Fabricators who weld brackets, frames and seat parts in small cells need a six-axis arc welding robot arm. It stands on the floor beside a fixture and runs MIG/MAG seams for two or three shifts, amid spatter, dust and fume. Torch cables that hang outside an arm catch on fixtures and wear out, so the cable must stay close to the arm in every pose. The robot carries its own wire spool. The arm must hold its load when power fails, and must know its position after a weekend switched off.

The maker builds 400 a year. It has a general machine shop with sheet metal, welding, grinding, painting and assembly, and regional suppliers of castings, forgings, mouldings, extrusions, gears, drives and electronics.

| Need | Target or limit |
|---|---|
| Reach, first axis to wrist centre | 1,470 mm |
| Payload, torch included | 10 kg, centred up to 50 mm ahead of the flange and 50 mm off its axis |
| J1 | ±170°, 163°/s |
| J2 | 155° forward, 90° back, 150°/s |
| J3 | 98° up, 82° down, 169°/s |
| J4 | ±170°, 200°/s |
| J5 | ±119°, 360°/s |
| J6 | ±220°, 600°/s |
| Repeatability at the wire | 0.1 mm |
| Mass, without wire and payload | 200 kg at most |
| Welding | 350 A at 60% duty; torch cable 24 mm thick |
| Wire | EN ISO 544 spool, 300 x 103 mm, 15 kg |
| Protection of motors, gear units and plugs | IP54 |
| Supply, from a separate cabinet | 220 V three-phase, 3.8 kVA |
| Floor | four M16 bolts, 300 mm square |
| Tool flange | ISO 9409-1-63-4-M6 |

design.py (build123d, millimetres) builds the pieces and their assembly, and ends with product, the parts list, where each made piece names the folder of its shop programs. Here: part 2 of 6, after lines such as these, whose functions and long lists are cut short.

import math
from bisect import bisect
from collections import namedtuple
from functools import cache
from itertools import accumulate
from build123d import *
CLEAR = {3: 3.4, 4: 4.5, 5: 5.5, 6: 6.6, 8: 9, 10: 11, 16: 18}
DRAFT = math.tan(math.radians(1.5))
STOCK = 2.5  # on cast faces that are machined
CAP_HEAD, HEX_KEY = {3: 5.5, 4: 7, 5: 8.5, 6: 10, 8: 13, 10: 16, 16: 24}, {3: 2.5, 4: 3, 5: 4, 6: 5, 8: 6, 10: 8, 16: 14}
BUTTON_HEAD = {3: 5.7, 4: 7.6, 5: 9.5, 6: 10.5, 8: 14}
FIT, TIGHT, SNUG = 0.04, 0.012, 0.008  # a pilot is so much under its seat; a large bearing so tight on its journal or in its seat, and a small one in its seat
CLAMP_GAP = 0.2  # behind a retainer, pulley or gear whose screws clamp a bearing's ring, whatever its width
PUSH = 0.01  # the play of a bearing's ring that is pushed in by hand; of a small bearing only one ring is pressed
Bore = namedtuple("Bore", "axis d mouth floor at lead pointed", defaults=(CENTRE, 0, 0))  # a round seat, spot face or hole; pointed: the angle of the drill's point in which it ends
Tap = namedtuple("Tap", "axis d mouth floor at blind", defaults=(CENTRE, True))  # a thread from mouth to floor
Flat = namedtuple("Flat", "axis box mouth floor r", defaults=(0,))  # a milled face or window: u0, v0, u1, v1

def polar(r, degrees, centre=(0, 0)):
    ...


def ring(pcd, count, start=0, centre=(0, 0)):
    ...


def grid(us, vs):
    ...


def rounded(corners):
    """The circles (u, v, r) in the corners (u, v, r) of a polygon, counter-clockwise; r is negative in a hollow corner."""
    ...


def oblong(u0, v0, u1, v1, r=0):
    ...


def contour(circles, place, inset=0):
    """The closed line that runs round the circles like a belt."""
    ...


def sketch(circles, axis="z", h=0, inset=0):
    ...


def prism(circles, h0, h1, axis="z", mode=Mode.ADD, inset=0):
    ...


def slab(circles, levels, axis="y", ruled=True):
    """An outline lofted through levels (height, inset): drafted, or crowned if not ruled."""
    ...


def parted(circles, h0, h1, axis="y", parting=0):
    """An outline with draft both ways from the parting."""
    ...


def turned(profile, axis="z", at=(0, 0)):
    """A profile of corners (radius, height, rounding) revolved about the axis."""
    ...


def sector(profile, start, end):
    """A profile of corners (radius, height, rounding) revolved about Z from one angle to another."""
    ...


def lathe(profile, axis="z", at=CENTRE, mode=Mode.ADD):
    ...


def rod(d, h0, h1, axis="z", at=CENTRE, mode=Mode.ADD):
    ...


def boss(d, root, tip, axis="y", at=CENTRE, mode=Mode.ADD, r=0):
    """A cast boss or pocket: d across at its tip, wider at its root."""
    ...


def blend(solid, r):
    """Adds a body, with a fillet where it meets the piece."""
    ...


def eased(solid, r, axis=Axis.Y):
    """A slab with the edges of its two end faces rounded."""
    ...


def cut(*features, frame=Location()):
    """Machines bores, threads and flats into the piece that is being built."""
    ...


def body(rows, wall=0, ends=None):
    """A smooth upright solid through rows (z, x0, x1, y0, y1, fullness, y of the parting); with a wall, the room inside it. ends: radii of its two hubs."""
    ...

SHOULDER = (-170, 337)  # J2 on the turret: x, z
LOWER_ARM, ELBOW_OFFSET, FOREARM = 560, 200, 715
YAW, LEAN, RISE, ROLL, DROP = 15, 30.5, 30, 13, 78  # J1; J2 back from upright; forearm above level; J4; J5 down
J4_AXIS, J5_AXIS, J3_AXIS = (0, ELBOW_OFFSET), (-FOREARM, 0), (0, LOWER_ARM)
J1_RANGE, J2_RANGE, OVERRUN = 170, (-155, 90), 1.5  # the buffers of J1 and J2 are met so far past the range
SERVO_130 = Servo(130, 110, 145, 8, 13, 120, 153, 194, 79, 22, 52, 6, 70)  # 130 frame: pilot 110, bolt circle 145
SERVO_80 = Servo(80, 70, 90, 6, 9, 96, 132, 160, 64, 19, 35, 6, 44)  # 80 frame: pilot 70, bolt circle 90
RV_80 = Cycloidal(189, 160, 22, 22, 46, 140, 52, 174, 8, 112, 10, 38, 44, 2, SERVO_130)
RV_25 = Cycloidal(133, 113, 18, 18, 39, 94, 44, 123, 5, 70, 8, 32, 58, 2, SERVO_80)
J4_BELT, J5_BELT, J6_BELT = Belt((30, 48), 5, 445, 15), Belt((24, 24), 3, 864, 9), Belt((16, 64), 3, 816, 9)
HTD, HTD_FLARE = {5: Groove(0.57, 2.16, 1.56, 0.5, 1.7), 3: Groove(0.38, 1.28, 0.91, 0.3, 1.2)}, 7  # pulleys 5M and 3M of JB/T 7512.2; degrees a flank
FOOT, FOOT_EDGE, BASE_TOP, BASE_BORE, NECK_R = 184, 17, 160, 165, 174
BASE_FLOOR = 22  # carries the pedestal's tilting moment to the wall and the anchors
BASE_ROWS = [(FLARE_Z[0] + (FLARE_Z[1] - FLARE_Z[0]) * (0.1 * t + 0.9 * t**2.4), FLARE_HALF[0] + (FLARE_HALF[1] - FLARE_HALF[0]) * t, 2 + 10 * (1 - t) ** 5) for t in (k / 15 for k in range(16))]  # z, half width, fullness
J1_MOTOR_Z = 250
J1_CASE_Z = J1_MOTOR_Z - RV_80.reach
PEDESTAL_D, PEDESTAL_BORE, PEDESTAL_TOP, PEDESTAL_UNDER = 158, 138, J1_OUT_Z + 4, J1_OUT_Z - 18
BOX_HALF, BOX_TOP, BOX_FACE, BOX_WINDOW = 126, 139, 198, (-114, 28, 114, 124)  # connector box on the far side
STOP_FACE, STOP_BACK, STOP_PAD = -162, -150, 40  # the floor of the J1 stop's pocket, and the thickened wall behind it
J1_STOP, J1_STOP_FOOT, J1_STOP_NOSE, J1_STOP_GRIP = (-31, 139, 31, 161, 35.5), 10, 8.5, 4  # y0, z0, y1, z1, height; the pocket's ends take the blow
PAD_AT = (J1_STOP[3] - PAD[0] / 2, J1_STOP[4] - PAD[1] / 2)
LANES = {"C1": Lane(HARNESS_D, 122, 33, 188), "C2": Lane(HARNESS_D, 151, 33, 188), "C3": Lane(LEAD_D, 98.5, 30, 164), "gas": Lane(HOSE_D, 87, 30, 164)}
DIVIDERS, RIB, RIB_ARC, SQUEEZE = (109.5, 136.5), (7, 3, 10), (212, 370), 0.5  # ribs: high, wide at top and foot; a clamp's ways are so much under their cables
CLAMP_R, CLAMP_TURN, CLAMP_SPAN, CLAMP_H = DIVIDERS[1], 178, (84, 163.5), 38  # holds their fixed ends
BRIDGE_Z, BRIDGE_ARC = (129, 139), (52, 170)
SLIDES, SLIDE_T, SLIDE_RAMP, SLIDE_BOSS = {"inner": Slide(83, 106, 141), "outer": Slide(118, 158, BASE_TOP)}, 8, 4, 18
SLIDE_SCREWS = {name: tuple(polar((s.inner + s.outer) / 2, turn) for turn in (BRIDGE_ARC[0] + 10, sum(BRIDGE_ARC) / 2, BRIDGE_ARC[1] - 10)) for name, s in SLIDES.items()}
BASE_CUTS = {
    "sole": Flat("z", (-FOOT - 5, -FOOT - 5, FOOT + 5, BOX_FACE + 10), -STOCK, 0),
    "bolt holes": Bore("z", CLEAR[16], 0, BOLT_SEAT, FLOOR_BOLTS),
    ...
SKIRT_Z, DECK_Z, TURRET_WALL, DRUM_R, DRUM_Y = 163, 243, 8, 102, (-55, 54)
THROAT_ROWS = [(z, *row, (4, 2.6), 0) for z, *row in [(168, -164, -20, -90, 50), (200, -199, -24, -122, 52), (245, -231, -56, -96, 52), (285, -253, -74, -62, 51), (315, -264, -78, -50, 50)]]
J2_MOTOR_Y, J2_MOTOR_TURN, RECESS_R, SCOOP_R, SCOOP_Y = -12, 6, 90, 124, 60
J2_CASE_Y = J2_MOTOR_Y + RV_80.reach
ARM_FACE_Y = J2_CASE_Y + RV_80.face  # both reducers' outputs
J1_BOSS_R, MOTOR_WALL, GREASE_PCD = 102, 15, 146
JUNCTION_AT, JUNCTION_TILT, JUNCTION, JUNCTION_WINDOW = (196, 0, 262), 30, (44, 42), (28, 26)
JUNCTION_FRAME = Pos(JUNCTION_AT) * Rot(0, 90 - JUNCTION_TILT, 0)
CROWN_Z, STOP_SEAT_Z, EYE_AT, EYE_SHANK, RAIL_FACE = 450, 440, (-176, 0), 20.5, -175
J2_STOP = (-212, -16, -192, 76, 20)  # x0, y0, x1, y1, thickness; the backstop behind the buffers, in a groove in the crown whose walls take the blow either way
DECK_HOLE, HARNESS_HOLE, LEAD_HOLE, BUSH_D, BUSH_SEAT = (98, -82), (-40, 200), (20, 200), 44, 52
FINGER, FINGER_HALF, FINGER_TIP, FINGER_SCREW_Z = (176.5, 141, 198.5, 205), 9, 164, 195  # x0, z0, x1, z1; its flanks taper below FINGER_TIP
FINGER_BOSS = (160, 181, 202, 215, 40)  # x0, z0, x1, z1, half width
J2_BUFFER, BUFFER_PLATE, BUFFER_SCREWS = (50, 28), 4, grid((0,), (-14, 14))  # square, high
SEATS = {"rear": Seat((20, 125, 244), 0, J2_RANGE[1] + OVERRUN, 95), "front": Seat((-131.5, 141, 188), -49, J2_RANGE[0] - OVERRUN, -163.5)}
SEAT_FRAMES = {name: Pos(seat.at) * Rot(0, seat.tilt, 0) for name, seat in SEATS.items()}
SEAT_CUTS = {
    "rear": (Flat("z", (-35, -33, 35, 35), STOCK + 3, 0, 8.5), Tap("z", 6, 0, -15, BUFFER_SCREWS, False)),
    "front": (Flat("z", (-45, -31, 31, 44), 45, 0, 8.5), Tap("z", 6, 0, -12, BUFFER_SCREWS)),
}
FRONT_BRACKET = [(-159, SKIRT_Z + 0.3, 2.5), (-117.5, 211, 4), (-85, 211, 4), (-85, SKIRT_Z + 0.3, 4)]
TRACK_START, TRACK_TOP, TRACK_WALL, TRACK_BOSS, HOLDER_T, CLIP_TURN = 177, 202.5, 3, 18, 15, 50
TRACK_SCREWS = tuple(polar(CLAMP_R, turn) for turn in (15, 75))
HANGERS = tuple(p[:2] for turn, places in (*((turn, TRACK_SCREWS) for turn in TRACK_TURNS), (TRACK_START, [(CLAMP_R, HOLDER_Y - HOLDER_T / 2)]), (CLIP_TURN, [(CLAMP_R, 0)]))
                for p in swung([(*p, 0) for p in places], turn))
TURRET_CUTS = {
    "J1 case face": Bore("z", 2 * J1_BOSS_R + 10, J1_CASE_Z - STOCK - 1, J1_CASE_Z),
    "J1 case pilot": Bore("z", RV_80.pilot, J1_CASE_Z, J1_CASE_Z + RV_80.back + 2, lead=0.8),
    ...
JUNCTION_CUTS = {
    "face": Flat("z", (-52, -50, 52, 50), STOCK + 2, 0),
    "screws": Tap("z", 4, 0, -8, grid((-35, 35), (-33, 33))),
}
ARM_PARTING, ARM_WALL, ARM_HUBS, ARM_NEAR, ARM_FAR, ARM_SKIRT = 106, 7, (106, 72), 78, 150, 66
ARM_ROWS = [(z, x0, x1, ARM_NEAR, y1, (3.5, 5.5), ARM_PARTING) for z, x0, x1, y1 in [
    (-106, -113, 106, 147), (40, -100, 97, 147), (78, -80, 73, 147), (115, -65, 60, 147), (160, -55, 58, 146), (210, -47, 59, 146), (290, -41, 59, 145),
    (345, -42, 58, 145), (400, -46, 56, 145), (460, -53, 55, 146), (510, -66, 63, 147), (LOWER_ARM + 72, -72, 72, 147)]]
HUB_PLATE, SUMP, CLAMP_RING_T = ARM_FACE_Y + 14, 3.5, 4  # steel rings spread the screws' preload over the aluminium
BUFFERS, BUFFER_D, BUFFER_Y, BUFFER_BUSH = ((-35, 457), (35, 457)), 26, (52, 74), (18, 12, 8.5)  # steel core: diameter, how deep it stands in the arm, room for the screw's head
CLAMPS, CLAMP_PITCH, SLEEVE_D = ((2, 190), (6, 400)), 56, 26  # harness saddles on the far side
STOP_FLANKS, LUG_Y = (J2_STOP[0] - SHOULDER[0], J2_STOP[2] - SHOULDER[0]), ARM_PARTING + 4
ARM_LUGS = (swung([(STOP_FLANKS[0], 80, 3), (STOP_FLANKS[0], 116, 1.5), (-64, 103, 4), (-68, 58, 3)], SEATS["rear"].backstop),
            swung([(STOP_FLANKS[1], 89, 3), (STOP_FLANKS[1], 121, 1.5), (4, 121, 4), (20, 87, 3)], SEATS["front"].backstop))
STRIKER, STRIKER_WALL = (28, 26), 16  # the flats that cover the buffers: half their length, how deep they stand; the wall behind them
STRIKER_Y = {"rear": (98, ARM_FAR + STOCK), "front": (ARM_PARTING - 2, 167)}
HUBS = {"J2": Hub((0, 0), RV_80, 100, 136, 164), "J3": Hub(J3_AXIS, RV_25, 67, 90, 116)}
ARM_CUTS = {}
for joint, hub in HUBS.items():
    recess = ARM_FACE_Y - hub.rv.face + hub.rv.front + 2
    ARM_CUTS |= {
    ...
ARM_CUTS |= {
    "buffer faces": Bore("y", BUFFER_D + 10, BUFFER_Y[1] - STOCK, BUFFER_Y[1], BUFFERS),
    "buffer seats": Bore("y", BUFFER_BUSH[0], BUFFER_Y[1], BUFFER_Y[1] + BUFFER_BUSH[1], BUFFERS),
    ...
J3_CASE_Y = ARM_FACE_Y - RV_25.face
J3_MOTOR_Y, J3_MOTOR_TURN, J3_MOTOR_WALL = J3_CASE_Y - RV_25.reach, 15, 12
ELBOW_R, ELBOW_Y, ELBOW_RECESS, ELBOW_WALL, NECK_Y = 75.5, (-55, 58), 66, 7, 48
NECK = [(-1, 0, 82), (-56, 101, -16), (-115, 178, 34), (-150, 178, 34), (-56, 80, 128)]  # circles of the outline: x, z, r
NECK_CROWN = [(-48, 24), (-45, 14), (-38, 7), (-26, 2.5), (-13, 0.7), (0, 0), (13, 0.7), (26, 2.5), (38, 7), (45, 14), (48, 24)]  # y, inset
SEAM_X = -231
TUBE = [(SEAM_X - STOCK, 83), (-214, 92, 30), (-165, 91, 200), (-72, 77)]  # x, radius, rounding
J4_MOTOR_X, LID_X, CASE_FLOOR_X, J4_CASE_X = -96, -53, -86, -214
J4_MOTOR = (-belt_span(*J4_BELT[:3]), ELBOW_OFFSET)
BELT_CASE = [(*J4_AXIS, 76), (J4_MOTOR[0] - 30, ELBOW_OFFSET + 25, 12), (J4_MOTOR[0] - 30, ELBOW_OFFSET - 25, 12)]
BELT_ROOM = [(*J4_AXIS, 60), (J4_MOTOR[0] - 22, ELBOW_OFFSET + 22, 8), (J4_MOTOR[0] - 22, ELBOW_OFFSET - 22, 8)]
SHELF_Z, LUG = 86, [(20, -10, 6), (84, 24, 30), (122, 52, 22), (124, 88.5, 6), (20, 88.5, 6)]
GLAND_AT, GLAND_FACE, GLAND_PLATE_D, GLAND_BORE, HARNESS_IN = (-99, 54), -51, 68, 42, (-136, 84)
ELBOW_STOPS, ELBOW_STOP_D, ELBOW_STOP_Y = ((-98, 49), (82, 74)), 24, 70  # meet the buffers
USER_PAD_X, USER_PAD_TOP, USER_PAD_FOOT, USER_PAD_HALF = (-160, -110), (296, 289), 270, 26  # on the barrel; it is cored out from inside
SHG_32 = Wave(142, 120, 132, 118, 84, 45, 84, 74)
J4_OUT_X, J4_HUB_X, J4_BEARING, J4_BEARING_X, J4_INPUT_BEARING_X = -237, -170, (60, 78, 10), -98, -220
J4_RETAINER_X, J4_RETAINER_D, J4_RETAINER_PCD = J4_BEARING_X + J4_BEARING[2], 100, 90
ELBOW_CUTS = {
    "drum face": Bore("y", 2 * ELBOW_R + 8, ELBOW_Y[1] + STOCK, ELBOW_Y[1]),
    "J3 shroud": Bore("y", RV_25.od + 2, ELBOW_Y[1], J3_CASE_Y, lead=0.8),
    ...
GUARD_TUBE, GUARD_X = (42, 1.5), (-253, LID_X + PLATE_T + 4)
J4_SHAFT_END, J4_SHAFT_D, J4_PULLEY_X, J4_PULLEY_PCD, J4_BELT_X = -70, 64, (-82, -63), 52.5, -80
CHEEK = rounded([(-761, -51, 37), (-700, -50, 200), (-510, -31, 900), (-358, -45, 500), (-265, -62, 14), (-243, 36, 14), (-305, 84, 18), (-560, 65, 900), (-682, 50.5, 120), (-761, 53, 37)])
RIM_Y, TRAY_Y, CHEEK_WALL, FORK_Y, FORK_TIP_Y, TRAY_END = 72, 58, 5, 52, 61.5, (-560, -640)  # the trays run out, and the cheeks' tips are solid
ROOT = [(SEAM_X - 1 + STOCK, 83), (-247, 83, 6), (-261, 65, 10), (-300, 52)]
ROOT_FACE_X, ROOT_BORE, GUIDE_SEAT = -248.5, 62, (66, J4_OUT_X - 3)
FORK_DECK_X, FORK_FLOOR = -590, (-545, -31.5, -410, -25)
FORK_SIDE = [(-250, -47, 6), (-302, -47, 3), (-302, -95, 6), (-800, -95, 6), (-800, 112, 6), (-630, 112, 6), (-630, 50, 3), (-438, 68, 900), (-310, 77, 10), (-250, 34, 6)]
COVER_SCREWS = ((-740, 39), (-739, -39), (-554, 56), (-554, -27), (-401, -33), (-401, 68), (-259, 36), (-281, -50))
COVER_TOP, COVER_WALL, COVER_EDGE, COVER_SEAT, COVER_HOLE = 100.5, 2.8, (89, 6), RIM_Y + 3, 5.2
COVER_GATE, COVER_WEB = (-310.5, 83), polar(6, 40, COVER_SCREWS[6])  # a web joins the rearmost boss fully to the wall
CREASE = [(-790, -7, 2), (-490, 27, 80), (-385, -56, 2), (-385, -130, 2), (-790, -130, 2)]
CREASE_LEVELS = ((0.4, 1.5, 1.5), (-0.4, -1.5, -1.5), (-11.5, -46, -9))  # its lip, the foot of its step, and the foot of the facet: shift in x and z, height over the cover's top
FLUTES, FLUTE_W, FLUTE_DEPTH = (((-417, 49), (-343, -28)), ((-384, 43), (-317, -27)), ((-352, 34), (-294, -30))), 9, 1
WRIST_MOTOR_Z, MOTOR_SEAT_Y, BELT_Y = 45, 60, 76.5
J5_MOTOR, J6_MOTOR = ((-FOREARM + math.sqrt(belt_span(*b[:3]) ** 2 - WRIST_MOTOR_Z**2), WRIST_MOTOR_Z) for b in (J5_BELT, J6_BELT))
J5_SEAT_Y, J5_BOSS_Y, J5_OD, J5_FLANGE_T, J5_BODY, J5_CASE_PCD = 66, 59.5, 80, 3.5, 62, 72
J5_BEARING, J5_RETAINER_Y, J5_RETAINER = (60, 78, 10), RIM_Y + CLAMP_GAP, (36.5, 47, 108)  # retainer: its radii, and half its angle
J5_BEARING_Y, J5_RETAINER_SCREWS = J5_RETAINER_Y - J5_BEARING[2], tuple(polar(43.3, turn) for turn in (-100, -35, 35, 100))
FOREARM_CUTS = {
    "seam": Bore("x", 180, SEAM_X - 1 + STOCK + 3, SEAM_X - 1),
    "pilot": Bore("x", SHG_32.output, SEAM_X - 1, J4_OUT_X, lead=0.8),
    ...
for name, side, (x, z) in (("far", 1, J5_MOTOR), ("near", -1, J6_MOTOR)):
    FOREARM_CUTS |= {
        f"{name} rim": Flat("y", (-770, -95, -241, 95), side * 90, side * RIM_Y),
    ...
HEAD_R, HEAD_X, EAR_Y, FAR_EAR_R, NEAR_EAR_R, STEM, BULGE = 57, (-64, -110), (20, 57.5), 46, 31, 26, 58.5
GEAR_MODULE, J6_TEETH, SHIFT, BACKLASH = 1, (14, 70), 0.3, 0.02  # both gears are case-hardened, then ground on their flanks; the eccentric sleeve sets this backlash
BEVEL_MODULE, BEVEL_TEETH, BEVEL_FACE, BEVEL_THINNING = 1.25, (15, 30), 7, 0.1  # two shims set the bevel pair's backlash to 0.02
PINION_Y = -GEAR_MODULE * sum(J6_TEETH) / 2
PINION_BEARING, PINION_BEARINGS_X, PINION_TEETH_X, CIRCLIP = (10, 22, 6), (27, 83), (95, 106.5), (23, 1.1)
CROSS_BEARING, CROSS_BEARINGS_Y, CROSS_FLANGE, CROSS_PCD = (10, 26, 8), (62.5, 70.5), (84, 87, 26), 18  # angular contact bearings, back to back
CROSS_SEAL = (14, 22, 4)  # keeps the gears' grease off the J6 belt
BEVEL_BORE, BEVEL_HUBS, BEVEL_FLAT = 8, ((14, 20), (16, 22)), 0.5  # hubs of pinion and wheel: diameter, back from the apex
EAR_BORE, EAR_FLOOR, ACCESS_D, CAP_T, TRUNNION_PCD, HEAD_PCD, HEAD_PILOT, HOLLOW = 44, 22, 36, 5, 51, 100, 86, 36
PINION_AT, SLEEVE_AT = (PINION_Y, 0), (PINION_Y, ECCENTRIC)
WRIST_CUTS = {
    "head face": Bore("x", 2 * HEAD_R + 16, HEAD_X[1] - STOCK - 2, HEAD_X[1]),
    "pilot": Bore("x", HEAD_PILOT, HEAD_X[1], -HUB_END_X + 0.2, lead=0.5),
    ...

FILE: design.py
DOOR_SLITS, SLIT_Z, SLIT_W = ((84, 142), (182, 240)), 147, 2  # vents under the windows, on both sides of the pull
HINGES_X, HINGE_W, HINGE_LEAF, HINGE_PIN = (88, 225), 30, 18, 3.5
SHELF_X, SHELF_HALF, SHELF_T, SHELF_SIDE = (34, 222), 50, 3, 21
SHELF_SIDE_TAPS = Tap("y", 5, -SHELF_HALF, SHELF_T - SHELF_HALF, grid((110, 180, 202), (13,)), False)
FLOOR_VENTS = (5, grid((230, 242), (-60, -35, -10)))
INSULATORS, INSULATOR_D = grid((135, 205), (-30, 30)), 18
FEED_MOUNTS, FEED_ROLLS_X, ROLL_D = grid((110, 210), (170, 235)), (135, 195), 30

# ---------------------------------------------------------------- spool bracket, on the turret
RAIL_X, RAIL_Z, RAIL_T, UPRIGHT_T, BRACKET_T = (-28, 186), (184, 224), 10, 6, 5
UPRIGHT = [(-25, 202, 3), (207, 202, 3), (207, 392, 20), (150, 421, 20), (104, 421, 6), (104, 228, 6), (-25, 228, 3)]
UPRIGHT_SCREWS, SPOOL_AT, SPOOL_PCD = ((125, 213), (170, 213)), (156, 376), 66
MAST_TOP, MAST_TILT, MAST_W, MAST_R = (218, 561), 14, 85, 6
MAST_FOOT = [(116, 388, 10), (116, 338, 8), (182, 338, 8)]
MAST_SHELF = [(MAST_W, 24), (128, 40, 6), (128, 92, 6), (36, 92, 6), (0, 40, 10)]  # along the bend, out from the mast
GUIDE_AT, GUIDE, GUIDE_SCREWS = (81, 64), (82, 36, 10), 64
SPOOL_HUB, SPOOL_FLANGE = (84, 50, 116, 70), 9  # flange, barrel, its end, nut: for a spool of EN ISO 544, 300 x 103 with a bore of 50.5
DRIVE_PIN, DRIVE_PIN_AT = (9, 14), polar(44.5, 150)  # enters the spool's drive hole of 10

TURRET = Rot(0, 0, YAW)
ARM = TURRET * Pos(SHOULDER[0], 0, SHOULDER[1]) * Rot(0, LEAN, 0)
ELBOW = ARM * Pos(0, 0, LOWER_ARM) * Rot(0, RISE - LEAN, 0)
FORE = ELBOW * Pos(0, 0, ELBOW_OFFSET) * Rot(ROLL, 0, 0)
WRIST = FORE * Pos(-FOREARM, 0, 0) * Rot(0, -DROP, 0)


# ---------------------------------------------------------------- cast links: outside, cored room, machining
def squircle(z, half, n):
    """A section between a circle (n = 2) and a square."""
    points = [Vector(u, v, 0) * (half / (abs(u) ** n + abs(v) ** n) ** (1 / n)) + Vector(0, 0, z) for u, v in ring(2, 40, 90)]
    return Wire([Edge.make_spline(points, periodic=True, parameters=list(range(41)))])


@cache
def base_outside():
    with BuildPart() as part:
        add(Solid.make_loft([squircle(*row) for row in BASE_ROWS]))
        add(slab(oblong(-FOOT, -FOOT, FOOT, FOOT, 24), [(-STOCK, 0), (FOOT_EDGE - 1.5, 0.5), (FOOT_EDGE, 1.6)], "z"))
        add(slab(oblong(-BOX_HALF - 4, 100, BOX_HALF + 4, BOX_FACE + 5.5, 10), [(-STOCK, 0), (BOX_TOP, 3.5)], "z"))
    return part.part


@cache
def base_cores():
    """The ring in which the harness rolls, with the connector box; the hollow under the pedestal."""
    top = BASE_TOP + STOCK
    with BuildPart() as channel:
        lathe([(PEDESTAL_D / 2 + 4, BASE_FLOOR, 8), (BASE_BORE, BASE_FLOOR, 8), (BASE_BORE, top), (BASE_BORE - 2, top + 30), (0, top + 30), (0, top), (PEDESTAL_D / 2, top)])
        (high, crest, foot), (under, deck) = RIB, BRIDGE_Z
        for r in DIVIDERS:
            add(sector([(r - foot / 2, BASE_FLOOR), (r - crest / 2, BASE_FLOOR + high, 1.5), (r + crest / 2, BASE_FLOOR + high, 1.5), (r + foot / 2, BASE_FLOOR)], *RIB_ARC), mode=Mode.SUBTRACT)
        add(sector([(74, under - 11), (85, under, 4), (BASE_BORE - 7, under, 4), (BASE_BORE + 5, under - 12), (BASE_BORE + 5, deck), (74, deck)], *BRIDGE_ARC), mode=Mode.SUBTRACT)
        for name, slide in SLIDES.items():
            boss(SLIDE_BOSS, deck - 1, slide.seat + STOCK, "z", SLIDE_SCREWS[name], Mode.SUBTRACT)
        prism(oblong(*BOX_WINDOW, 10), 105, BOX_FACE + 10, "y")
        prism(rounded([(-170, 104), (STOP_BACK, 126, 5), (STOP_BACK, top), (-170, top)]), -STOP_PAD, STOP_PAD, "y", Mode.SUBTRACT)
    with BuildPart() as hollow:
        boss(PEDESTAL_BORE, -STOCK, PEDESTAL_UNDER - STOCK, "z", r=3)
        boss(72, PEDESTAL_UNDER - 5, PEDESTAL_UNDER + 3, "z", r=2)
    return channel.part, hollow.part


def make_base():
    with BuildPart() as part:
        add(base_outside())
        add(base_cores(), mode=Mode.SUBTRACT)
        cut(*BASE_CUTS.values())
    return part.part


def roof(h0, h1, half=260):
    """Trims what is being built to a height that falls away on both sides of the parting at y = 0."""
    fall = half * DRAFT
    prism(rounded([(-half, h0), (half, h0), (half, h1 - fall), (0, h1), (-half, h1 - fall)]), -2 * half, 2 * half, "x", Mode.INTERSECT)


def scoop(r, y):
    """Room for the lower arm's hub."""
    return turned([(0, y), (r, y, 8), (r + 5, 200), (0, 200)], "y", SHOULDER)


def flank_room(wall=0):
    """Room for the lower arm's flank while the front buffer gives."""
    return slab(rounded([(-190, 131, 20), (-89, 270, 20), (-230, 270, 20), (-230, 131, 20)]), [(72 - wall, 14 - wall), (88 - wall / 2, -wall), (200, -3 - wall)])


@cache
def turret_outside():
    with BuildPart() as pad:
        rod(2 * RECESS_R, DECK_Z - 10, J1_MOTOR_Z + 8)
        roof(0, J1_MOTOR_Z + STOCK + 2)
    with BuildPart() as part:
        lathe([(0, SKIRT_Z), (NECK_R, SKIRT_Z), (NECK_R, DECK_Z - 3, 32), (0, DECK_Z + 8)])
        blend(body(THROAT_ROWS), 24)
        blend(turned([(0, DRUM_Y[0]), (DRUM_R - 1.5, DRUM_Y[0], 8), (DRUM_R, 0), (DRUM_R - 1.2, DRUM_Y[1] + STOCK), (0, DRUM_Y[1] + STOCK)], "y", SHOULDER), 5)
        add(pad.part)
        add(slab(rounded(FRONT_BRACKET), [(SCOOP_Y, 0), (SEATS["front"].at[1] + 28, 2)]))
        x, y, z = SEATS["rear"].at
        add(slab(oblong(x - 29, z - 26, x + 29, z + STOCK + 2, 3), [(60, 0), (y + 28, 2)]))
        add([scoop(SCOOP_R, SCOOP_Y), flank_room()], mode=Mode.SUBTRACT)
        add([eased(parted(rounded([(-150, 232, 9), (-67, 232, 9), (-67, 383, 16), (-108, 416, 20), (-150, 400, 9)]), -50, 44), 6),  # rib that slopes from the drum toward the J1 motor
             parted(rounded([(-234, 412, 4), (-159, 415, 4), (-159, CROWN_Z + STOCK + 1, 4), (-225, CROWN_Z + STOCK + 1, 4)]), -18, 52),  # pad for the eye and the stop
             JUNCTION_FRAME * eased(parted(oblong(-JUNCTION[0] - 1, -112, JUNCTION[0] + 1, STOCK + 1, 6), -JUNCTION[1], JUNCTION[1]), 3)])
        *box, half = FINGER_BOSS
        add(parted(oblong(*box, 3), -half, half))
        add(slab(oblong(HARNESS_HOLE[0] - 28, 172, LEAD_HOLE[0] + 28, 228, 26), [(140, 0), (NECK_R + STOCK, 1)]))  # pad for the two bushes
        add(slab(oblong(-30, 183, 60, 225, 8), [(RAIL_FACE - STOCK, 1), (-140, 0)]))
        boss(2 * RECESS_R, -130, J2_MOTOR_Y - STOCK, "y", (SHOULDER,), Mode.SUBTRACT, 3)
        wall = J2_MOTOR_Y + MOTOR_WALL
        lathe([(0, wall), (RV_80.pilot / 2 - STOCK - 0.5, wall), (RV_80.pilot / 2 - STOCK + 0.3, J2_CASE_Y + STOCK), (RV_80.od / 2 - STOCK, J2_CASE_Y + STOCK),
               (RV_80.od / 2 - STOCK + 0.8, SCOOP_Y), (0, SCOOP_Y)], "y", (SHOULDER,), Mode.SUBTRACT)
        lathe([(0, wall), (SERVO_130.pilot / 2 - STOCK, wall), (SERVO_130.pilot / 2 - STOCK - 0.5, 0), (SERVO_130.pilot / 2 - STOCK, -20), (0, -20)], "y", (SHOULDER,), Mode.SUBTRACT)
    return part.part


@cache
def turret_core():
    inner, ceiling = NECK_R - TURRET_WALL, DECK_Z - TURRET_WALL - 3
    with BuildPart() as part:
        lathe([(0, SKIRT_Z - 5), (inner, SKIRT_Z - 5), (inner, ceiling, 24), (0, ceiling + 11)])
        add(body(THROAT_ROWS[:3], TURRET_WALL + 1))
        add(JUNCTION_FRAME * Solid.extrude(sketch(oblong(-JUNCTION_WINDOW[0], -JUNCTION_WINDOW[1], *JUNCTION_WINDOW, 8), "z", 5), (0, 0, -95)))
        add([scoop(SCOOP_R + TURRET_WALL, SCOOP_Y - TURRET_WALL), flank_room(TURRET_WALL)], mode=Mode.SUBTRACT)
        rod(2 * DRUM_R + 2, -130, 70, "y", (SHOULDER,), Mode.SUBTRACT)
        boss(TRACK_BOSS, DECK_Z + 10, TRACK_TOP - STOCK, "z", HANGERS, Mode.SUBTRACT)
        for name, room in (("rear", ((-27, -27, 27, 45, 8), -15, 10)), ("front", ((-10, -39, 39, 29, 4), -9, 40))):  # walls behind the buffers' seats
            add(SEAT_FRAMES[name] * Solid.extrude(sketch(oblong(*room[0]), "z", room[1]), (0, 0, room[2] - room[1])), mode=Mode.SUBTRACT)
        lathe([(0, J1_CASE_Z - STOCK), (J1_BOSS_R - 4, J1_CASE_Z - STOCK), (J1_BOSS_R - 2, DECK_Z + 20), (0, DECK_Z + 20)], mode=Mode.SUBTRACT)
        lathe([(0, J1_CASE_Z - 10), (RV_80.pilot / 2 - STOCK, J1_CASE_Z - 10), (RV_80.pilot / 2 - STOCK, J1_MOTOR_Z - MOTOR_WALL), (0, J1_MOTOR_Z - MOTOR_WALL)])
    return part.part


def make_turret():
    with BuildPart() as part:
        add(turret_outside())
        add(turret_core(), mode=Mode.SUBTRACT)
        cut(*TURRET_CUTS.values())
        cut(*JUNCTION_CUTS.values(), frame=JUNCTION_FRAME)
        for name, features in SEAT_CUTS.items():
            cut(*features, frame=SEAT_FRAMES[name])
    return part.part


def striker_frame(name):
    """Where a buffer's face meets the lower arm."""
    return (Pos(SHOULDER[0], 0, SHOULDER[1]) * Rot(0, SEATS[name].met, 0)).inverse() * SEAT_FRAMES[name] * Pos(0, 0, J2_BUFFER[1])


def striker(name, half, depth):
    """The outline, on the lower arm, of a pad that lies flat on a buffer when J2 has overrun its range."""
    to_arm = striker_frame(name)
    return rounded([(p.X, p.Z, 3) for u, w in ((-half, 0), (half, 0), (half, depth), (-half, depth)) for p in [(to_arm * Pos(u, 0, w)).position]])


@cache
def arm_outside():
    with BuildPart() as part:
        add(body(ARM_ROWS, ends=ARM_HUBS))
        for hub in HUBS.values():
            boss(2 * hub.skirt - 2, ARM_PARTING - 4, ARM_SKIRT - STOCK, "y", (hub.at,))
            boss(hub.cover, ARM_PARTING + 10, ARM_FAR + STOCK, "y", (hub.at,))
        for lug in ARM_LUGS:
            add(parted(rounded(lug), ARM_SKIRT - STOCK, LUG_Y, parting=ARM_PARTING))
        for name, span in STRIKER_Y.items():
            add(parted(striker(name, *STRIKER), *span, parting=ARM_PARTING))
        boss(BUFFER_D + 4, ARM_PARTING - 8, BUFFER_Y[1] - STOCK, "y", BUFFERS)
        for x, z in CLAMPS:
            add(slab(oblong(x - 37, z - 11, x + 37, z + 11, 9), [(ARM_PARTING + 10, 0), (ARM_FAR + STOCK, 1)]))
        for hub in HUBS.values():
            boss(hub.rv.output - 2 * STOCK - 1, ARM_SKIRT - 5, ARM_FACE_Y - STOCK, "y", (hub.at,), Mode.SUBTRACT, 3)
    return part.part


@cache
def arm_core():
    with BuildPart() as part:
        add(body(ARM_ROWS, ARM_WALL, ARM_HUBS))
        for hub in HUBS.values():
            rod(2 * hub.skirt - 12, ARM_SKIRT, HUB_PLATE + STOCK, "y", (hub.at,), Mode.SUBTRACT)
            rod(hub.cover - 4, ARM_FAR - 16, ARM_FAR, "y", (hub.at,), Mode.SUBTRACT)
            boss(hub.opening - 2, ARM_PARTING + 10, ARM_FAR + 30, "y", (hub.at,))
        boss(BUFFER_D + 2, ARM_NEAR, ARM_PARTING - 3, "y", BUFFERS, Mode.SUBTRACT, 3)
        for name in SEATS:
            prism(striker(name, STRIKER[0] + 4, STRIKER_WALL), ARM_NEAR, ARM_FAR, "y", Mode.SUBTRACT)
    return part.part


def make_lower_arm():
    with BuildPart() as part:
        add(arm_outside())
        add(arm_core(), mode=Mode.SUBTRACT)
        cut(*ARM_CUTS.values())
    return part.part


def tube(wall=0):
    """The barrel round J4."""
    profile = [(r - wall, x, *rounding) for x, r, *rounding in TUBE]
    return turned([(0, TUBE[0][0]), *profile, (0, TUBE[-1][0])], "x", J4_AXIS)


def user_pad(wall=0):
    """The pad for the user's equipment; with a wall, the room under it."""
    (front, back), (high, low), half = USER_PAD_X, USER_PAD_TOP, USER_PAD_HALF - wall
    corners = [(front + wall, USER_PAD_FOOT, 5), (back - wall, USER_PAD_FOOT, 5), (back - wall, low - wall, 5), (front + wall, high - wall, 5)]
    return eased(parted(rounded(corners), -half, half), 3)


@cache
def elbow_outside():
    with BuildPart() as case:
        prism(BELT_CASE, J4_MOTOR_X - 10, LID_X + 10, "x")
        far, near = 80, J4_MOTOR[0] - 45
        front, back = J4_MOTOR_X - 1.5, LID_X + 1.5
        prism(rounded([(front, near), (back, near), (back - near * DRAFT, 0), (back - near * DRAFT - far * DRAFT, far), (front + 12, far), (front + near * DRAFT, 0)]), 0, 2 * ELBOW_OFFSET, "z", Mode.INTERSECT)
    with BuildPart() as part:
        add(slab(NECK, NECK_CROWN, ruled=False))
        blend(tube(), 12)
        blend(eased(parted(rounded(LUG), -44, 44), 4), 5)
        add(case.part)
        lathe([(0, ELBOW_Y[0]), (ELBOW_R - 1.5, ELBOW_Y[0], 3), (ELBOW_R, 2), (ELBOW_R - 1.5, ELBOW_Y[1] + STOCK), (0, ELBOW_Y[1] + STOCK)], "y")
        add(user_pad())
        add(slab(oblong(SEAM_X - 1, ELBOW_OFFSET - 5, SEAM_X + 13, ELBOW_OFFSET + 5, 2), [(-92, 0.4), (-78, 0)]))  # J4 zero mark
        boss(GLAND_PLATE_D + 1, -20, GLAND_FACE - STOCK, "y", (GLAND_AT,))
        boss(ELBOW_STOP_D, 20, ELBOW_STOP_Y, "y", ELBOW_STOPS, r=2)
        boss(2 * ELBOW_RECESS, ELBOW_Y[0] - 5, J3_MOTOR_Y - STOCK, "y", mode=Mode.SUBTRACT, r=3)
    return part.part

@cache
def elbow_cores():
    """The J4 barrel with the belt case; the neck, through which the harness runs; the J3 gear room."""
    with BuildPart() as barrel_room:
        shroud, pilot = SHG_32.od / 2 - STOCK + 1, SHG_32.pilot / 2 - STOCK
        lathe([(0, SEAM_X - 6), (shroud, SEAM_X - 6), (shroud, J4_CASE_X - STOCK), (pilot, J4_CASE_X - STOCK), (pilot, J4_CASE_X + 21), (84, J4_CASE_X + 21, 8), (83.5, -165, 100),
               (74, J4_BEARING_X - 5, 8), (34, J4_BEARING_X - 5), (34, CASE_FLOOR_X + 2), (0, CASE_FLOOR_X + 2)], "x", (J4_AXIS,))
        prism(BELT_ROOM, CASE_FLOOR_X, LID_X + 10, "x")
        add(user_pad(ELBOW_WALL))
    with BuildPart() as neck:
        add(slab([(u, v, r - ELBOW_WALL) for u, v, r in NECK], [(y * (1 - ELBOW_WALL / NECK_Y), inset * 0.85) for y, inset in NECK_CROWN], ruled=False))
        add(tube(-0.5), mode=Mode.SUBTRACT)
        rod(2 * ELBOW_R - 6, -60, 60, "y", mode=Mode.SUBTRACT)
        prism(oblong(-70, -100, 100, 200), -60, 60, "y", Mode.SUBTRACT)
        rod(GLAND_PLATE_D - 2, -60, GLAND_FACE + 13, "y", (GLAND_AT,), Mode.SUBTRACT)
        boss(GLAND_BORE - 2, -10, GLAND_FACE - 28, "y", (GLAND_AT,))
        boss(GLAND_BORE - 2, 10, NECK_Y + 28, "y", (HARNESS_IN,))
    with BuildPart() as gear_room:
        wall, pilot, shroud = J3_MOTOR_Y + J3_MOTOR_WALL, RV_25.pilot / 2 - STOCK, RV_25.od / 2 - STOCK + 1
        lathe([(0, J3_MOTOR_Y - 25), (SERVO_80.pilot / 2 - STOCK - 1, J3_MOTOR_Y - 25), (SERVO_80.pilot / 2 - STOCK, wall), (pilot, wall, 2), (pilot, J3_CASE_Y + STOCK), (shroud, J3_CASE_Y + STOCK),
               (shroud, ELBOW_Y[1] + STOCK), (shroud - 1, ELBOW_Y[1] + 28), (0, ELBOW_Y[1] + 28)], "y")
    return barrel_room.part, neck.part, gear_room.part


def make_elbow_housing():
    with BuildPart() as part:
        add(elbow_outside())
        add(elbow_cores(), mode=Mode.SUBTRACT)
        cut(*ELBOW_CUTS.values())
    return part.part


@cache
def forearm_outside():
    rim = RIM_Y + STOCK
    with BuildPart() as root:
        lathe([(0, ROOT[0][0] + 3), (ROOT[0][1], ROOT[0][0] + 3), *[(r, x, *rounding) for x, r, *rounding in ROOT[1:]], (0, ROOT[-1][0])], "x")
        prism(rounded([(-400, -90), (ROOT[0][0] - 0.3, -90), (ROOT[0][0] + 2, 0), (ROOT[0][0] - 0.3, 90), (-400, 90)]), -90, 90, "z", Mode.INTERSECT)
    with BuildPart() as part:
        add(slab(CHEEK, [(-rim, 0), (0, -rim * DRAFT), (rim, 0)]))
        add(root.part)
        add(slab(oblong(-243, -5, SEAM_X - 0.5, 5, 2), [(-88, 0.3), (-76, 0)]))  # J4 zero mark
        for side, (x, z) in ((1, J5_MOTOR), (-1, J6_MOTOR)):
            with BuildPart(mode=Mode.PRIVATE) as tray:
                add(slab(CHEEK, [(side * TRAY_Y, CHEEK_WALL + 0.8), (side * 90, CHEEK_WALL)]))
                prism(rounded([(-780, 0), (TRAY_END[0], 0), (TRAY_END[0], side * (TRAY_Y - 1)), (TRAY_END[1], side * (rim + 1)), (-780, side * (rim + 1))]), -100, 100, "z", Mode.SUBTRACT)
                boss(11.5, side * (TRAY_Y - 2), side * 92, "y", COVER_SCREWS, Mode.SUBTRACT)
                add(slab(oblong(x - 37, z - 35, x + 37, z + 45, 12), [(side * (TRAY_Y - 2), 0), (side * (MOTOR_SEAT_Y + 1.5), 1)]), mode=Mode.SUBTRACT)
            add(tray.part, mode=Mode.SUBTRACT)
            boss((J5_BODY if side > 0 else J5_BEARING[1] - 5) - 2 * STOCK - 1, side * (rim + 1), side * (J5_BOSS_Y - 2.5), "y", (J5_AXIS,), Mode.SUBTRACT)
    return part.part


@cache
def forearm_core():
    """The gap between the cheeks, and the motor room in the root."""
    with BuildPart() as part:
        wide = FORK_TIP_Y + 2
        prism(rounded([(-700, -wide), (FORK_DECK_X - 2, -wide, 32), (FORK_DECK_X, 0, 200), (FORK_DECK_X - 2, wide, 32), (-700, wide)]), 30, 120)  # the deck ends in a bay
        add(parted(oblong(-690, 40, FORK_DECK_X + 10, 108, 4), -wide, wide), mode=Mode.INTERSECT)
        add(parted(rounded(FORK_SIDE), -wide, wide))
        x0, z0, x1, z1 = FORK_FLOOR
        prism(oblong(x0 - 20, -wide - 1, x1 + 20, wide + 1), z0, z1, mode=Mode.SUBTRACT)
        for ends in ((x0 - 50, x0), (x1, x1 + 50)):
            prism(oblong(ends[0], -FORK_Y - 1, ends[1], FORK_Y + 1, 20), z0, z1)
        half = [(-240, FORK_Y), (-572, FORK_Y, 60), (-628, FORK_TIP_Y, 60), (-810, FORK_TIP_Y)]
        prism(rounded(half + [(x, -y, *r) for x, y, *r in half[::-1]]), -120, 120, "z", Mode.INTERSECT)
        lathe([(0, ROOT_FACE_X - 1.5), (50, ROOT_FACE_X - 1.5), (50, -272, 10), (40, -300), (0, -300)], "x")
        rod(ROOT_BORE - 2 * STOCK, ROOT_FACE_X - 5, SEAM_X + 6, "x")
        for side in (1, -1):
            boss(J5_OD + 5 - 3 * side, side * wide, side * J5_BOSS_Y, "y", (J5_AXIS,), Mode.SUBTRACT)
    return part.part


def make_forearm():
    with BuildPart() as part:
        add(forearm_outside())
        add(forearm_core(), mode=Mode.SUBTRACT)
        cut(*FOREARM_CUTS.values())
    return part.part


@cache
def cover_body(wall=0):
    """The far cover as a solid; with a wall, the room under it. A crease runs along it, with a facet that falls away below."""
    top, (knee, edge) = COVER_TOP - wall, COVER_EDGE
    with BuildPart() as part:
        add(slab(CHEEK, [(RIM_Y - bool(wall), wall), (knee - wall * 0.4, wall + 0.8), (top, wall * 0.45 + edge)]))
        lips = [contour(rounded(CREASE), lambda u, v: Vector(u + x, top + y, v + z + wall * 0.3)) for x, z, y in CREASE_LEVELS]
        add(Solid.make_loft(lips, True), mode=Mode.SUBTRACT)
    return part.part


def cover_hollows():
    """What the outer half of the mould forms: wells for the screws, and three flutes."""
    wells = [turned([(0, RIM_Y - 1), (COVER_HOLE / 2, RIM_Y - 1), (COVER_HOLE / 2, COVER_SEAT), (4.1, COVER_SEAT), (4.5, COVER_TOP + 2), (0, COVER_TOP + 2)], "y", at) for at in COVER_SCREWS]
    flutes = [slab([(*a, FLUTE_W / 2), (*b, FLUTE_W / 2)], [(COVER_TOP - FLUTE_DEPTH, 2), (COVER_TOP + FLUTE_DEPTH, -2)]) for a, b in FLUTES]
    return wells + flutes


@cache
def cover_room():
    with BuildPart() as part:
        add(cover_body(COVER_WALL))
        lathe([(0, RIM_Y - 2), (6.4, RIM_Y - 2), (7, COVER_TOP), (0, COVER_TOP)], "y", COVER_SCREWS, Mode.SUBTRACT)
        add(slab([(*COVER_SCREWS[6], 4.5), (*COVER_WEB, 4.5)], [(RIM_Y - 2, 0.6), (COVER_TOP, 0)]), mode=Mode.SUBTRACT)
    return part.part


def make_far_cover():
    with BuildPart() as part:
        add(cover_body())
        add(cover_room(), mode=Mode.SUBTRACT)
        add(cover_hollows(), mode=Mode.SUBTRACT)
    return part.part


def make_near_cover():
    with BuildPart() as part:
        add(mirror(make_far_cover(), Plane.XZ, mode=Mode.PRIVATE))
    return part.part


def between(inner, outer):
    """Trims what is being built to two drafted cheeks, from inner to outer on both sides."""
    fall = 50 * DRAFT
    cheeks = [rounded([(side * y, z) for y, z in ((inner + fall, -50), (outer - fall, -50), (outer, 0), (outer - fall, 50), (inner + fall, 50), (inner, 0))]) for side in (1, -1)]
    add(Compound([Solid.extrude(sketch(c, "x", -120), (180, 0, 0)) for c in cheeks]), mode=Mode.INTERSECT)


@cache
def wrist_outside():
    inner, outer = EAR_Y[0] - 1.5, EAR_Y[1] + STOCK + 0.8
    with BuildPart() as ears:
        rod(2 * FAR_EAR_R, 0, outer + 2, "y")
        rod(2 * NEAR_EAR_R, -outer - 2, 0, "y")
        between(inner, outer)
    with BuildPart() as stems:
        half = [(HEAD_X[0] - 20, 44), (HEAD_X[0], 44), (-36, STEM, 30), (0, STEM)]
        prism(rounded(half + [(x, -z, *r) for x, z, *r in half[::-1]]), -outer, outer, "y")
        lathe([(0, HEAD_X[0] - 22), (HEAD_R - 4, HEAD_X[0] - 22), (HEAD_R - 4, HEAD_X[0] - 2), (78, -20), (78, 10), (0, 10)], "x", mode=Mode.INTERSECT)
        between(inner + 1, EAR_Y[1] - 2)
    with BuildPart() as head:
        lathe([(0, HEAD_X[0] + 1.5), (30, HEAD_X[0] + 1.5), (HEAD_R - 1, HEAD_X[0] - 2, 8), (HEAD_R, HEAD_X[1] - 6), (0, HEAD_X[1] - 6)], "x")
        rod(2 * (BULGE + PINION_Y), HEAD_X[1] - 6, -10, "x", (PINION_AT,))
        face = HEAD_X[1] - STOCK - 1
        prism(rounded([(face + 1.6, -60), (HEAD_X[0] - 1.6, -60), (HEAD_X[0], 0), (HEAD_X[0] - 1.6, 60), (face + 1.6, 60), (face, 0)]), -70, 70, "y", Mode.INTERSECT)
        rod(2 * (BULGE + PINION_Y), HEAD_X[0] - 8, -10, "x", (PINION_AT,))
    with BuildPart() as part:
        add([ears.part, stems.part, head.part])
    return part.part


def make_wrist_housing():
    with BuildPart() as part:
        add(wrist_outside())
        cut(*WRIST_CUTS.values())
    return part.part


# ---------------------------------------------------------------- turned and milled pieces; each stands along z at the heights it has on its link
J2_STOP_GRIP = J2_STOP[4] - 8.5


def stop_holes(top, grip, head, places):
    return {"screw holes": Bore("z", CLEAR[8], top, 0, places), "counterbores": Bore("z", head + 1, top, grip, places)}


J1_STOP_HOLES = stop_holes(J1_STOP_FOOT, J1_STOP_GRIP, BUTTON_HEAD[8], BASE_CUTS["stop screws"].at)
PAD_TAP = Tap("x", 4, J1_STOP_NOSE, -J1_STOP_NOSE, (PAD_AT,), False)
J2_STOP_HOLES = stop_holes(J2_STOP[4], J2_STOP_GRIP, CAP_HEAD[8], TURRET_CUTS["stop screws"].at)


def make_j1_stop():
    with BuildPart() as part:
        prism(oblong(*J1_STOP[:4]), 0, J1_STOP_FOOT)
        prism(oblong(-J1_STOP_NOSE, J1_STOP[1], J1_STOP_NOSE, J1_STOP[3]), J1_STOP_FOOT, J1_STOP[4])
        cut(*J1_STOP_HOLES.values(), PAD_TAP)
    return part.part


def make_j2_stop():
    with BuildPart() as part:
        prism(oblong(*J2_STOP[:4]), 0, J2_STOP[4])
        cut(*J2_STOP_HOLES.values())
    return part.part


# The finger lies on its back: u is the height on the turret
FINGER_BOX, FINGER_T = (FINGER[1], -FINGER_HALF, FINGER[3], FINGER_HALF), FINGER[2] - FINGER[0]
FINGER_HOLE = Bore("z", CLEAR[6], FINGER_T, 0, ((FINGER_SCREW_Z, 0),))
FINGER_ROOT = FINGER_HALF - FINGER_T * math.tan(math.radians(180 - J1_RANGE - OVERRUN))


def make_stop_finger():
    with BuildPart() as part:
        prism(oblong(*FINGER_BOX), 0, FINGER_T)
        for side in (-1, 1):
            prism(rounded([(side * FINGER_ROOT, 0), (side * FINGER_HALF, 0), (side * FINGER_HALF, FINGER_T)]), FINGER[1], FINGER_TIP, "x", Mode.SUBTRACT)
        cut(FINGER_HOLE)
    return part.part


# The track is a stepped roof with four lips: the inner lanes pass under the J1 reducer's screws. Its faces lean for the mould.
TRACK_STEP, TRACK_UNDER = 175.5, TRACK_TOP - TRACK_WALL
TRACK_ROOF = [(81, TRACK_STEP), (106.4, TRACK_STEP), (108.3, TRACK_TOP), (165, TRACK_TOP)]


def lip(r, root, tip):
    """The corners of a lip, from the outside inward."""
    return [(r + 1.25, root, 0.7), (r + 0.8, tip, 0.7), (r - 0.8, tip, 0.7), (r - 1.25, root, 0.7)]


TRACK = [*TRACK_ROOF, *lip(163.7, TRACK_UNDER, 172)[1:], *lip(DIVIDERS[1], TRACK_UNDER, 172), (111, TRACK_UNDER, 1), (109.4, TRACK_STEP - TRACK_WALL), *lip(108, TRACK_STEP - TRACK_WALL, 153)[1:],
         *lip(82.2, TRACK_STEP - TRACK_WALL, 155)[:3]]


def make_harness_track():
    with BuildPart() as part:
        add(sector(TRACK, 0, 90))
        for axis in "xy":  # draft on both ends
            prism(rounded([(0, TRACK_TOP), (0, TRACK_TOP - 60), (60 * DRAFT, TRACK_TOP - 60)]), 0, NECK_R, axis, Mode.SUBTRACT)
        boss(BUTTON_HEAD[5] + 2, TRACK_TOP - 40, TRACK_UNDER, "z", TRACK_SCREWS, Mode.SUBTRACT)
        cut(Bore("z", CLEAR[5], TRACK_TOP, TRACK_UNDER, TRACK_SCREWS))
    return part.part


# The turret's clamp and its two jaws lie flat: u is the radius, v the height. They close on the cables' centres.
HIGH, LOW, HOLDER_SPAN, JAW_END, LEAD_SCREW_R = LANES["C1"].high, LANES["C3"].high, (82, CLAMP_SPAN[1]), 115, 110.5
Block = namedtuple("Block", "box notches ways holes")
HARNESS_JAW_Z, LEAD_JAW_Z = HIGH - 15, LOW - 11.5


def ways(*names):
    return tuple(Bore("z", LANES[n].d - SQUEEZE, HOLDER_T, 0, ((LANES[n].r, LANES[n].high),)) for n in names)


HOLDER = {
    "Turret clamp": Block((HOLDER_SPAN[0], LOW, HOLDER_SPAN[1], TRACK_TOP),
                          tuple(Flat("z", box, HOLDER_T, 0, r) for box, r in (((JAW_END, LOW - 10, 175, HIGH), 6.5), ((105, HARNESS_JAW_Z - 0.5, 128, HIGH), 3.5), ((72, TRACK_STEP - 0.5, 96.5, 210), 3.5))), ways(*LANES),
                          (Bore("y", CLEAR[5], TRACK_TOP, HIGH, ((CLAMP_R, HOLDER_T / 2),)), Tap("y", 4, LOW, HARNESS_JAW_Z - 0.5, ((LEAD_SCREW_R, HOLDER_T / 2),), False))),
    "Harness jaw": Block((109, HARNESS_JAW_Z, HOLDER_SPAN[1], HIGH), (), ways("C1", "C2"), (Bore("y", CLEAR[5], HARNESS_JAW_Z, HIGH, ((CLAMP_R, HOLDER_T / 2),)),)),
    "Lead jaw": Block((HOLDER_SPAN[0], LEAD_JAW_Z, JAW_END, LOW), (), ways("C3", "gas"), (Bore("y", CLEAR[4], LEAD_JAW_Z, LOW, ((LEAD_SCREW_R, HOLDER_T / 2),)),)),
}


def make_block(block):
    with BuildPart() as part:
        prism(oblong(*block.box), 0, HOLDER_T)
        cut(*block.notches, *block.ways, *block.holes)
    return part.part


def make_turret_clamp():
    return make_block(HOLDER["Turret clamp"])


def make_harness_jaw():
    return make_block(HOLDER["Harness jaw"])


def make_lead_jaw():
    return make_block(HOLDER["Lead jaw"])


SLIDE_HOLES = {name: Bore("z", CLEAR[5], SLIDE_T, 0, places, 3.6) for name, places in SLIDE_SCREWS.items()}
SLIDE_SCREW_TOP = SLIDE_T - 0.75  # the heads lie under the face on which the cables glide


def slide_blank(name):
    inner, outer, _ = SLIDES[name]
    return sector([(inner, 0), (outer, 0), (outer, SLIDE_T), (inner, SLIDE_T)], *BRIDGE_ARC)


def make_slide(name):
    with BuildPart() as part:
        add(slide_blank(name))
        chamfer(faces().sort_by(Axis.Z)[-1].edges().filter_by(GeomType.LINE), SLIDE_RAMP)
        cut(SLIDE_HOLES[name])
    return part.part


def make_inner_slide():
    return make_slide("inner")


def make_outer_slide():
    return make_slide("outer")


def tip_radius(belt, which):
    return belt.teeth[which] * belt.pitch / (2 * math.pi) - HTD[belt.pitch].pitch_line


def toothed(belt, which):
    """The outline of an HTD pulley: each groove has a round root, two flared flanks and rounded lips."""
    g, r, count = HTD[belt.pitch], tip_radius(belt, which), belt.teeth[which]
    root = r - g.depth + g.root
    lip = HTD_FLARE + math.degrees(math.asin((g.root + g.tip - root * math.sin(math.radians(HTD_FLARE))) / (r - g.tip)))
    return [(*polar(at, 360 * k / count + turn), size) for k in range(count) for at, turn, size in ((r - g.tip, -lip, g.tip), (root, 0, -g.root), (r - g.tip, lip, g.tip))]


J6_PULLEY_TOP, PULLEY_BELTS = CROSS_FLANGE[1] + 3, {"J4": J4_BELT, "J6": J6_BELT}


def pulley_profile(joint):
    """The half section to which a large pulley is turned from toothed bar; the teeth stay as they come."""
    r, seat, bore, (x0, x1) = tip_radius(PULLEY_BELTS[joint], 1) + 0.5, J4_BEARING[0] / 2, SHG_32.bore / 2, J4_PULLEY_X
    floor, low, high = J4_SHAFT_END + CLAMP_GAP, BELT_Y - 1, BELT_Y + J6_BELT.width + 1
    return {
        "J4": [(seat + 0.5, J4_RETAINER_X), (seat + 2.5, J4_RETAINER_X), (seat + 2.5, x0), (r, x0), (r, x1), (bore, x1), (bore, floor), (seat, floor), (seat, J4_RETAINER_X + 0.5)],
        "J6": [(20, low), (r, low), (r, high), (25, high), (23, J6_PULLEY_TOP), (4, J6_PULLEY_TOP), (4, CROSS_FLANGE[1]), (20, CROSS_FLANGE[1])],
    }[joint]


PULLEY_HOLES = {"J4": Bore("z", CLEAR[4], J4_PULLEY_X[1], J4_SHAFT_END, ring(J4_PULLEY_PCD, 4, 45)), "J6": Bore("z", CLEAR[3], J6_PULLEY_TOP, CROSS_FLANGE[1], ring(CROSS_PCD, 3))}


def make_pulley(joint):
    profile = pulley_profile(joint)
    heights = [z for _, z in profile]
    with BuildPart() as part:
        prism(toothed(PULLEY_BELTS[joint], 1), min(heights) - 1, max(heights) + 1)
        lathe(profile, mode=Mode.INTERSECT)
        cut(PULLEY_HOLES[joint])
    return part.part


def make_j4_pulley():
    return make_pulley("J4")


def make_j6_pulley():
    return make_pulley("J6")


def journal(bearing):
    return (bearing[0] + min(TIGHT, bearing[0] / 1000)) / 2


J4_SHAFT = [(SHG_32.bore / 2, J4_HUB_X - 3), (25.5, J4_HUB_X - 3), (26 - FIT / 2, J4_HUB_X - 2.5), (26 - FIT / 2, J4_HUB_X), (SHG_32.hub / 2, J4_HUB_X), (SHG_32.hub / 2, J4_HUB_X + 6),
            (J4_SHAFT_D / 2, J4_HUB_X + 6), (J4_SHAFT_D / 2, J4_BEARING_X), (journal(J4_BEARING), J4_BEARING_X), (journal(J4_BEARING), J4_BEARING_X + J4_BEARING[2]),
            (J4_BEARING[0] / 2 - FIT / 2, J4_BEARING_X + J4_BEARING[2] + 0.5), (J4_BEARING[0] / 2 - FIT / 2, J4_SHAFT_END - 0.5), (J4_BEARING[0] / 2 - 0.5, J4_SHAFT_END), (SHG_32.bore / 2, J4_SHAFT_END)]
J4_SHAFT_CUTS = (Bore("z", CLEAR[4], J4_HUB_X, J4_HUB_X + 6, ring(SHG_32.hub_pcd, 6)), Tap("z", 4, J4_SHAFT_END, J4_SHAFT_END - 9, ring(J4_PULLEY_PCD, 4, 45)))


def make_j4_shaft():
    with BuildPart() as part:
        lathe(J4_SHAFT)
        cut(*J4_SHAFT_CUTS)
    return part.part


def make_guard_tube():
    d, wall = GUARD_TUBE
    with BuildPart() as part:
        rod(d, *GUARD_X)
        rod(d - 2 * wall, *GUARD_X, mode=Mode.SUBTRACT)
    return part.part


GUIDE_BORE = GUARD_TUBE[0] / 2 + 0.4
TUBE_GUIDE = [(GUIDE_BORE + 1.5, J4_OUT_X - 0.1), (GUIDE_SEAT[0] / 2 - 0.2, J4_OUT_X - 0.1), (GUIDE_SEAT[0] / 2 - 0.2, GUIDE_SEAT[1]), (ROOT_BORE / 2 - 0.1, GUIDE_SEAT[1]), (ROOT_BORE / 2 - 0.1, ROOT_FACE_X + 1),
              (ROOT_BORE / 2 - 0.6, ROOT_FACE_X + 0.5), (GUIDE_BORE, ROOT_FACE_X + 0.5), (GUIDE_BORE, J4_OUT_X - 3)]


def make_tube_guide():
    """Keeps the guard tube's free end off the wave generator."""
    with BuildPart() as part:
        lathe(TUBE_GUIDE)
    return part.part


CROSS_TOP, CROSS_SEAT, TRUNNION_TOP = CROSS_BEARINGS_Y[1] + CROSS_BEARING[2], (CROSS_BEARING[1] - SNUG) / 2, CROSS_FLANGE[0] - 0.5
CROSS_SEAL_Y, TRUNNION_FACE = TRUNNION_TOP - CROSS_SEAL[2], J5_RETAINER_Y + 2
TRUNNION = [(18, EAR_Y[1] - 2.5), (EAR_BORE / 2 - 0.4, EAR_Y[1] - 2.5), (EAR_BORE / 2 - FIT / 2, EAR_Y[1] - 2.1), (EAR_BORE / 2 - FIT / 2, EAR_Y[1]), (J5_BEARING[0] / 2 - 0.5, EAR_Y[1]),
            (journal(J5_BEARING), EAR_Y[1] + 0.5), (journal(J5_BEARING), J5_RETAINER_Y), (32, J5_RETAINER_Y), (32, TRUNNION_FACE), (17, TRUNNION_FACE), (17, TRUNNION_TOP),
            (CROSS_SEAL[1] / 2 + 0.3, TRUNNION_TOP), (CROSS_SEAL[1] / 2, TRUNNION_TOP - 0.6), (CROSS_SEAL[1] / 2, CROSS_SEAL_Y), (10, CROSS_SEAL_Y), (10, CROSS_TOP),
            (CROSS_SEAT, CROSS_TOP), (CROSS_SEAT, CROSS_BEARINGS_Y[0] + 0.1), (CROSS_SEAT + 0.4, CROSS_BEARINGS_Y[0] - 0.3), (18, CROSS_BEARINGS_Y[0] - 0.3)]
TRUNNION_CUTS = (Bore("z", CLEAR[3], TRUNNION_FACE, EAR_Y[1], ring(TRUNNION_PCD, 4, 45)), Bore("z", 6, TRUNNION_FACE, EAR_Y[1] + 10, ring(TRUNNION_PCD, 4, 45)))
TRUNNION_SPACER = (64, J5_BEARING[0] + 0.2, EAR_Y[1], J5_BEARING_Y - 0.15)  # keeps the bearing's pressed inner ring from creeping toward the ear


def make_trunnion_spacer():
    return make_sleeve(*TRUNNION_SPACER)


def make_trunnion():
    with BuildPart() as part:
        lathe(TRUNNION)
        cut(*TRUNNION_CUTS)
    return part.part


def bevel_point(which, rise, toe=False):
    """Radius and distance from the apex of a place on the teeth of pinion (0) or wheel (1), rise above the pitch cone."""
    r, z = (BEVEL_MODULE * BEVEL_TEETH[k] / 2 for k in (which, 1 - which))
    cone, size = math.atan2(r, z), 1 - toe * BEVEL_FACE / math.hypot(r, z)
    return (r + rise * math.cos(cone)) * size, (z - rise * math.sin(cone)) * size


BEVEL_FRONTS = [bevel_point(k, -1.6 * BEVEL_MODULE, True)[1] for k in (0, 1)]
CROSS_END, CROSS_STEP, BEVEL_SEAT = 55.5, CROSS_BEARINGS_Y[0] + 0.3, BEVEL_BORE / 2 - FIT / 4  # the end screw clamps pinion, shim and both inner rings
CROSS_SHAFT = [(0, CROSS_END), (BEVEL_BORE / 2 - 0.4, CROSS_END), (BEVEL_SEAT, CROSS_END + 0.4), (BEVEL_SEAT, CROSS_STEP), (CROSS_BEARING[0] / 2 - 0.3, CROSS_STEP),
               ((CROSS_BEARING[0] - PUSH) / 2, CROSS_STEP + 0.3), ((CROSS_BEARING[0] - PUSH) / 2, CROSS_TOP),
               (6.4, CROSS_TOP), (CROSS_SEAL[0] / 2, CROSS_SEAL_Y + 0.2), (CROSS_SEAL[0] / 2, CROSS_FLANGE[0]), (CROSS_FLANGE[2] / 2, CROSS_FLANGE[0]),
               (CROSS_FLANGE[2] / 2, CROSS_FLANGE[1]), (4 - FIT / 2, CROSS_FLANGE[1]), (4 - FIT / 2, J6_PULLEY_TOP - 0.6), (3.6, J6_PULLEY_TOP - 0.2), (0, J6_PULLEY_TOP - 0.2)]
CROSS_CUTS = (Tap("z", 3, CROSS_FLANGE[1], CROSS_FLANGE[0], ring(CROSS_PCD, 3), False), Flat("x", (-6, CROSS_END - 5, 6, CROSS_STEP), 5, BEVEL_BORE / 2 - BEVEL_FLAT), Tap("z", 5, CROSS_END, CROSS_END + 8.5))


def make_cross_shaft():
    with BuildPart() as part:
        lathe(CROSS_SHAFT)
        cut(*CROSS_CUTS)
    return part.part


def gear_radii(teeth, shift):
    """Root and tip."""
    return GEAR_MODULE * (teeth / 2 - 1.25 + shift), GEAR_MODULE * (teeth / 2 + 1 + shift)


def tooth_gaps(teeth, shift, z0, z1):
    """Cuts involute gaps; a tooth stands on +x."""
    involute = lambda a: math.tan(a) - a
    pitch, angle = GEAR_MODULE * teeth / 2, math.radians(20)
    base, (root, tip) = pitch * math.cos(angle), gear_radii(teeth, shift)
    half = (GEAR_MODULE * (math.pi / 2 + 2 * shift * math.tan(angle)) - BACKLASH / 2) / (2 * pitch) + involute(angle)
    low = max(base, root)
    flank = [(r, 180 / teeth - math.degrees(half - involute(math.acos(base / r)))) for r in (low, (low + tip) / 2, tip + 0.05)]
    at = lambda r, a: Vector(*polar(r, a + 180 / teeth), z0)
    edges = [Edge.make_three_point_arc(*[at(r, side * a) for r, a in flank]) for side in (1, -1)]
    for chain in ([(low, flank[0][1]), *([(root, flank[0][1]), (root, -flank[0][1])] if low > root else []), (low, -flank[0][1])], [flank[2], (tip + 1, 0), (flank[2][0], -flank[2][1])]):
        edges += [Edge.make_line(at(*p), at(*q)) for p, q in zip(chain, chain[1:])]
    with PolarLocations(0, teeth):
        add(Solid.extrude(Face(Wire(edges)), (0, 0, z1 - z0)), mode=Mode.SUBTRACT)


PINION_END, PINION_STEP, PINION_SHOULDER = 7.5, BEVEL_HUBS[1][1] + 0.5, PINION_BEARINGS_X[1] + PINION_BEARING[2]
PINION_TIP = gear_radii(J6_TEETH[0], SHIFT)[1]
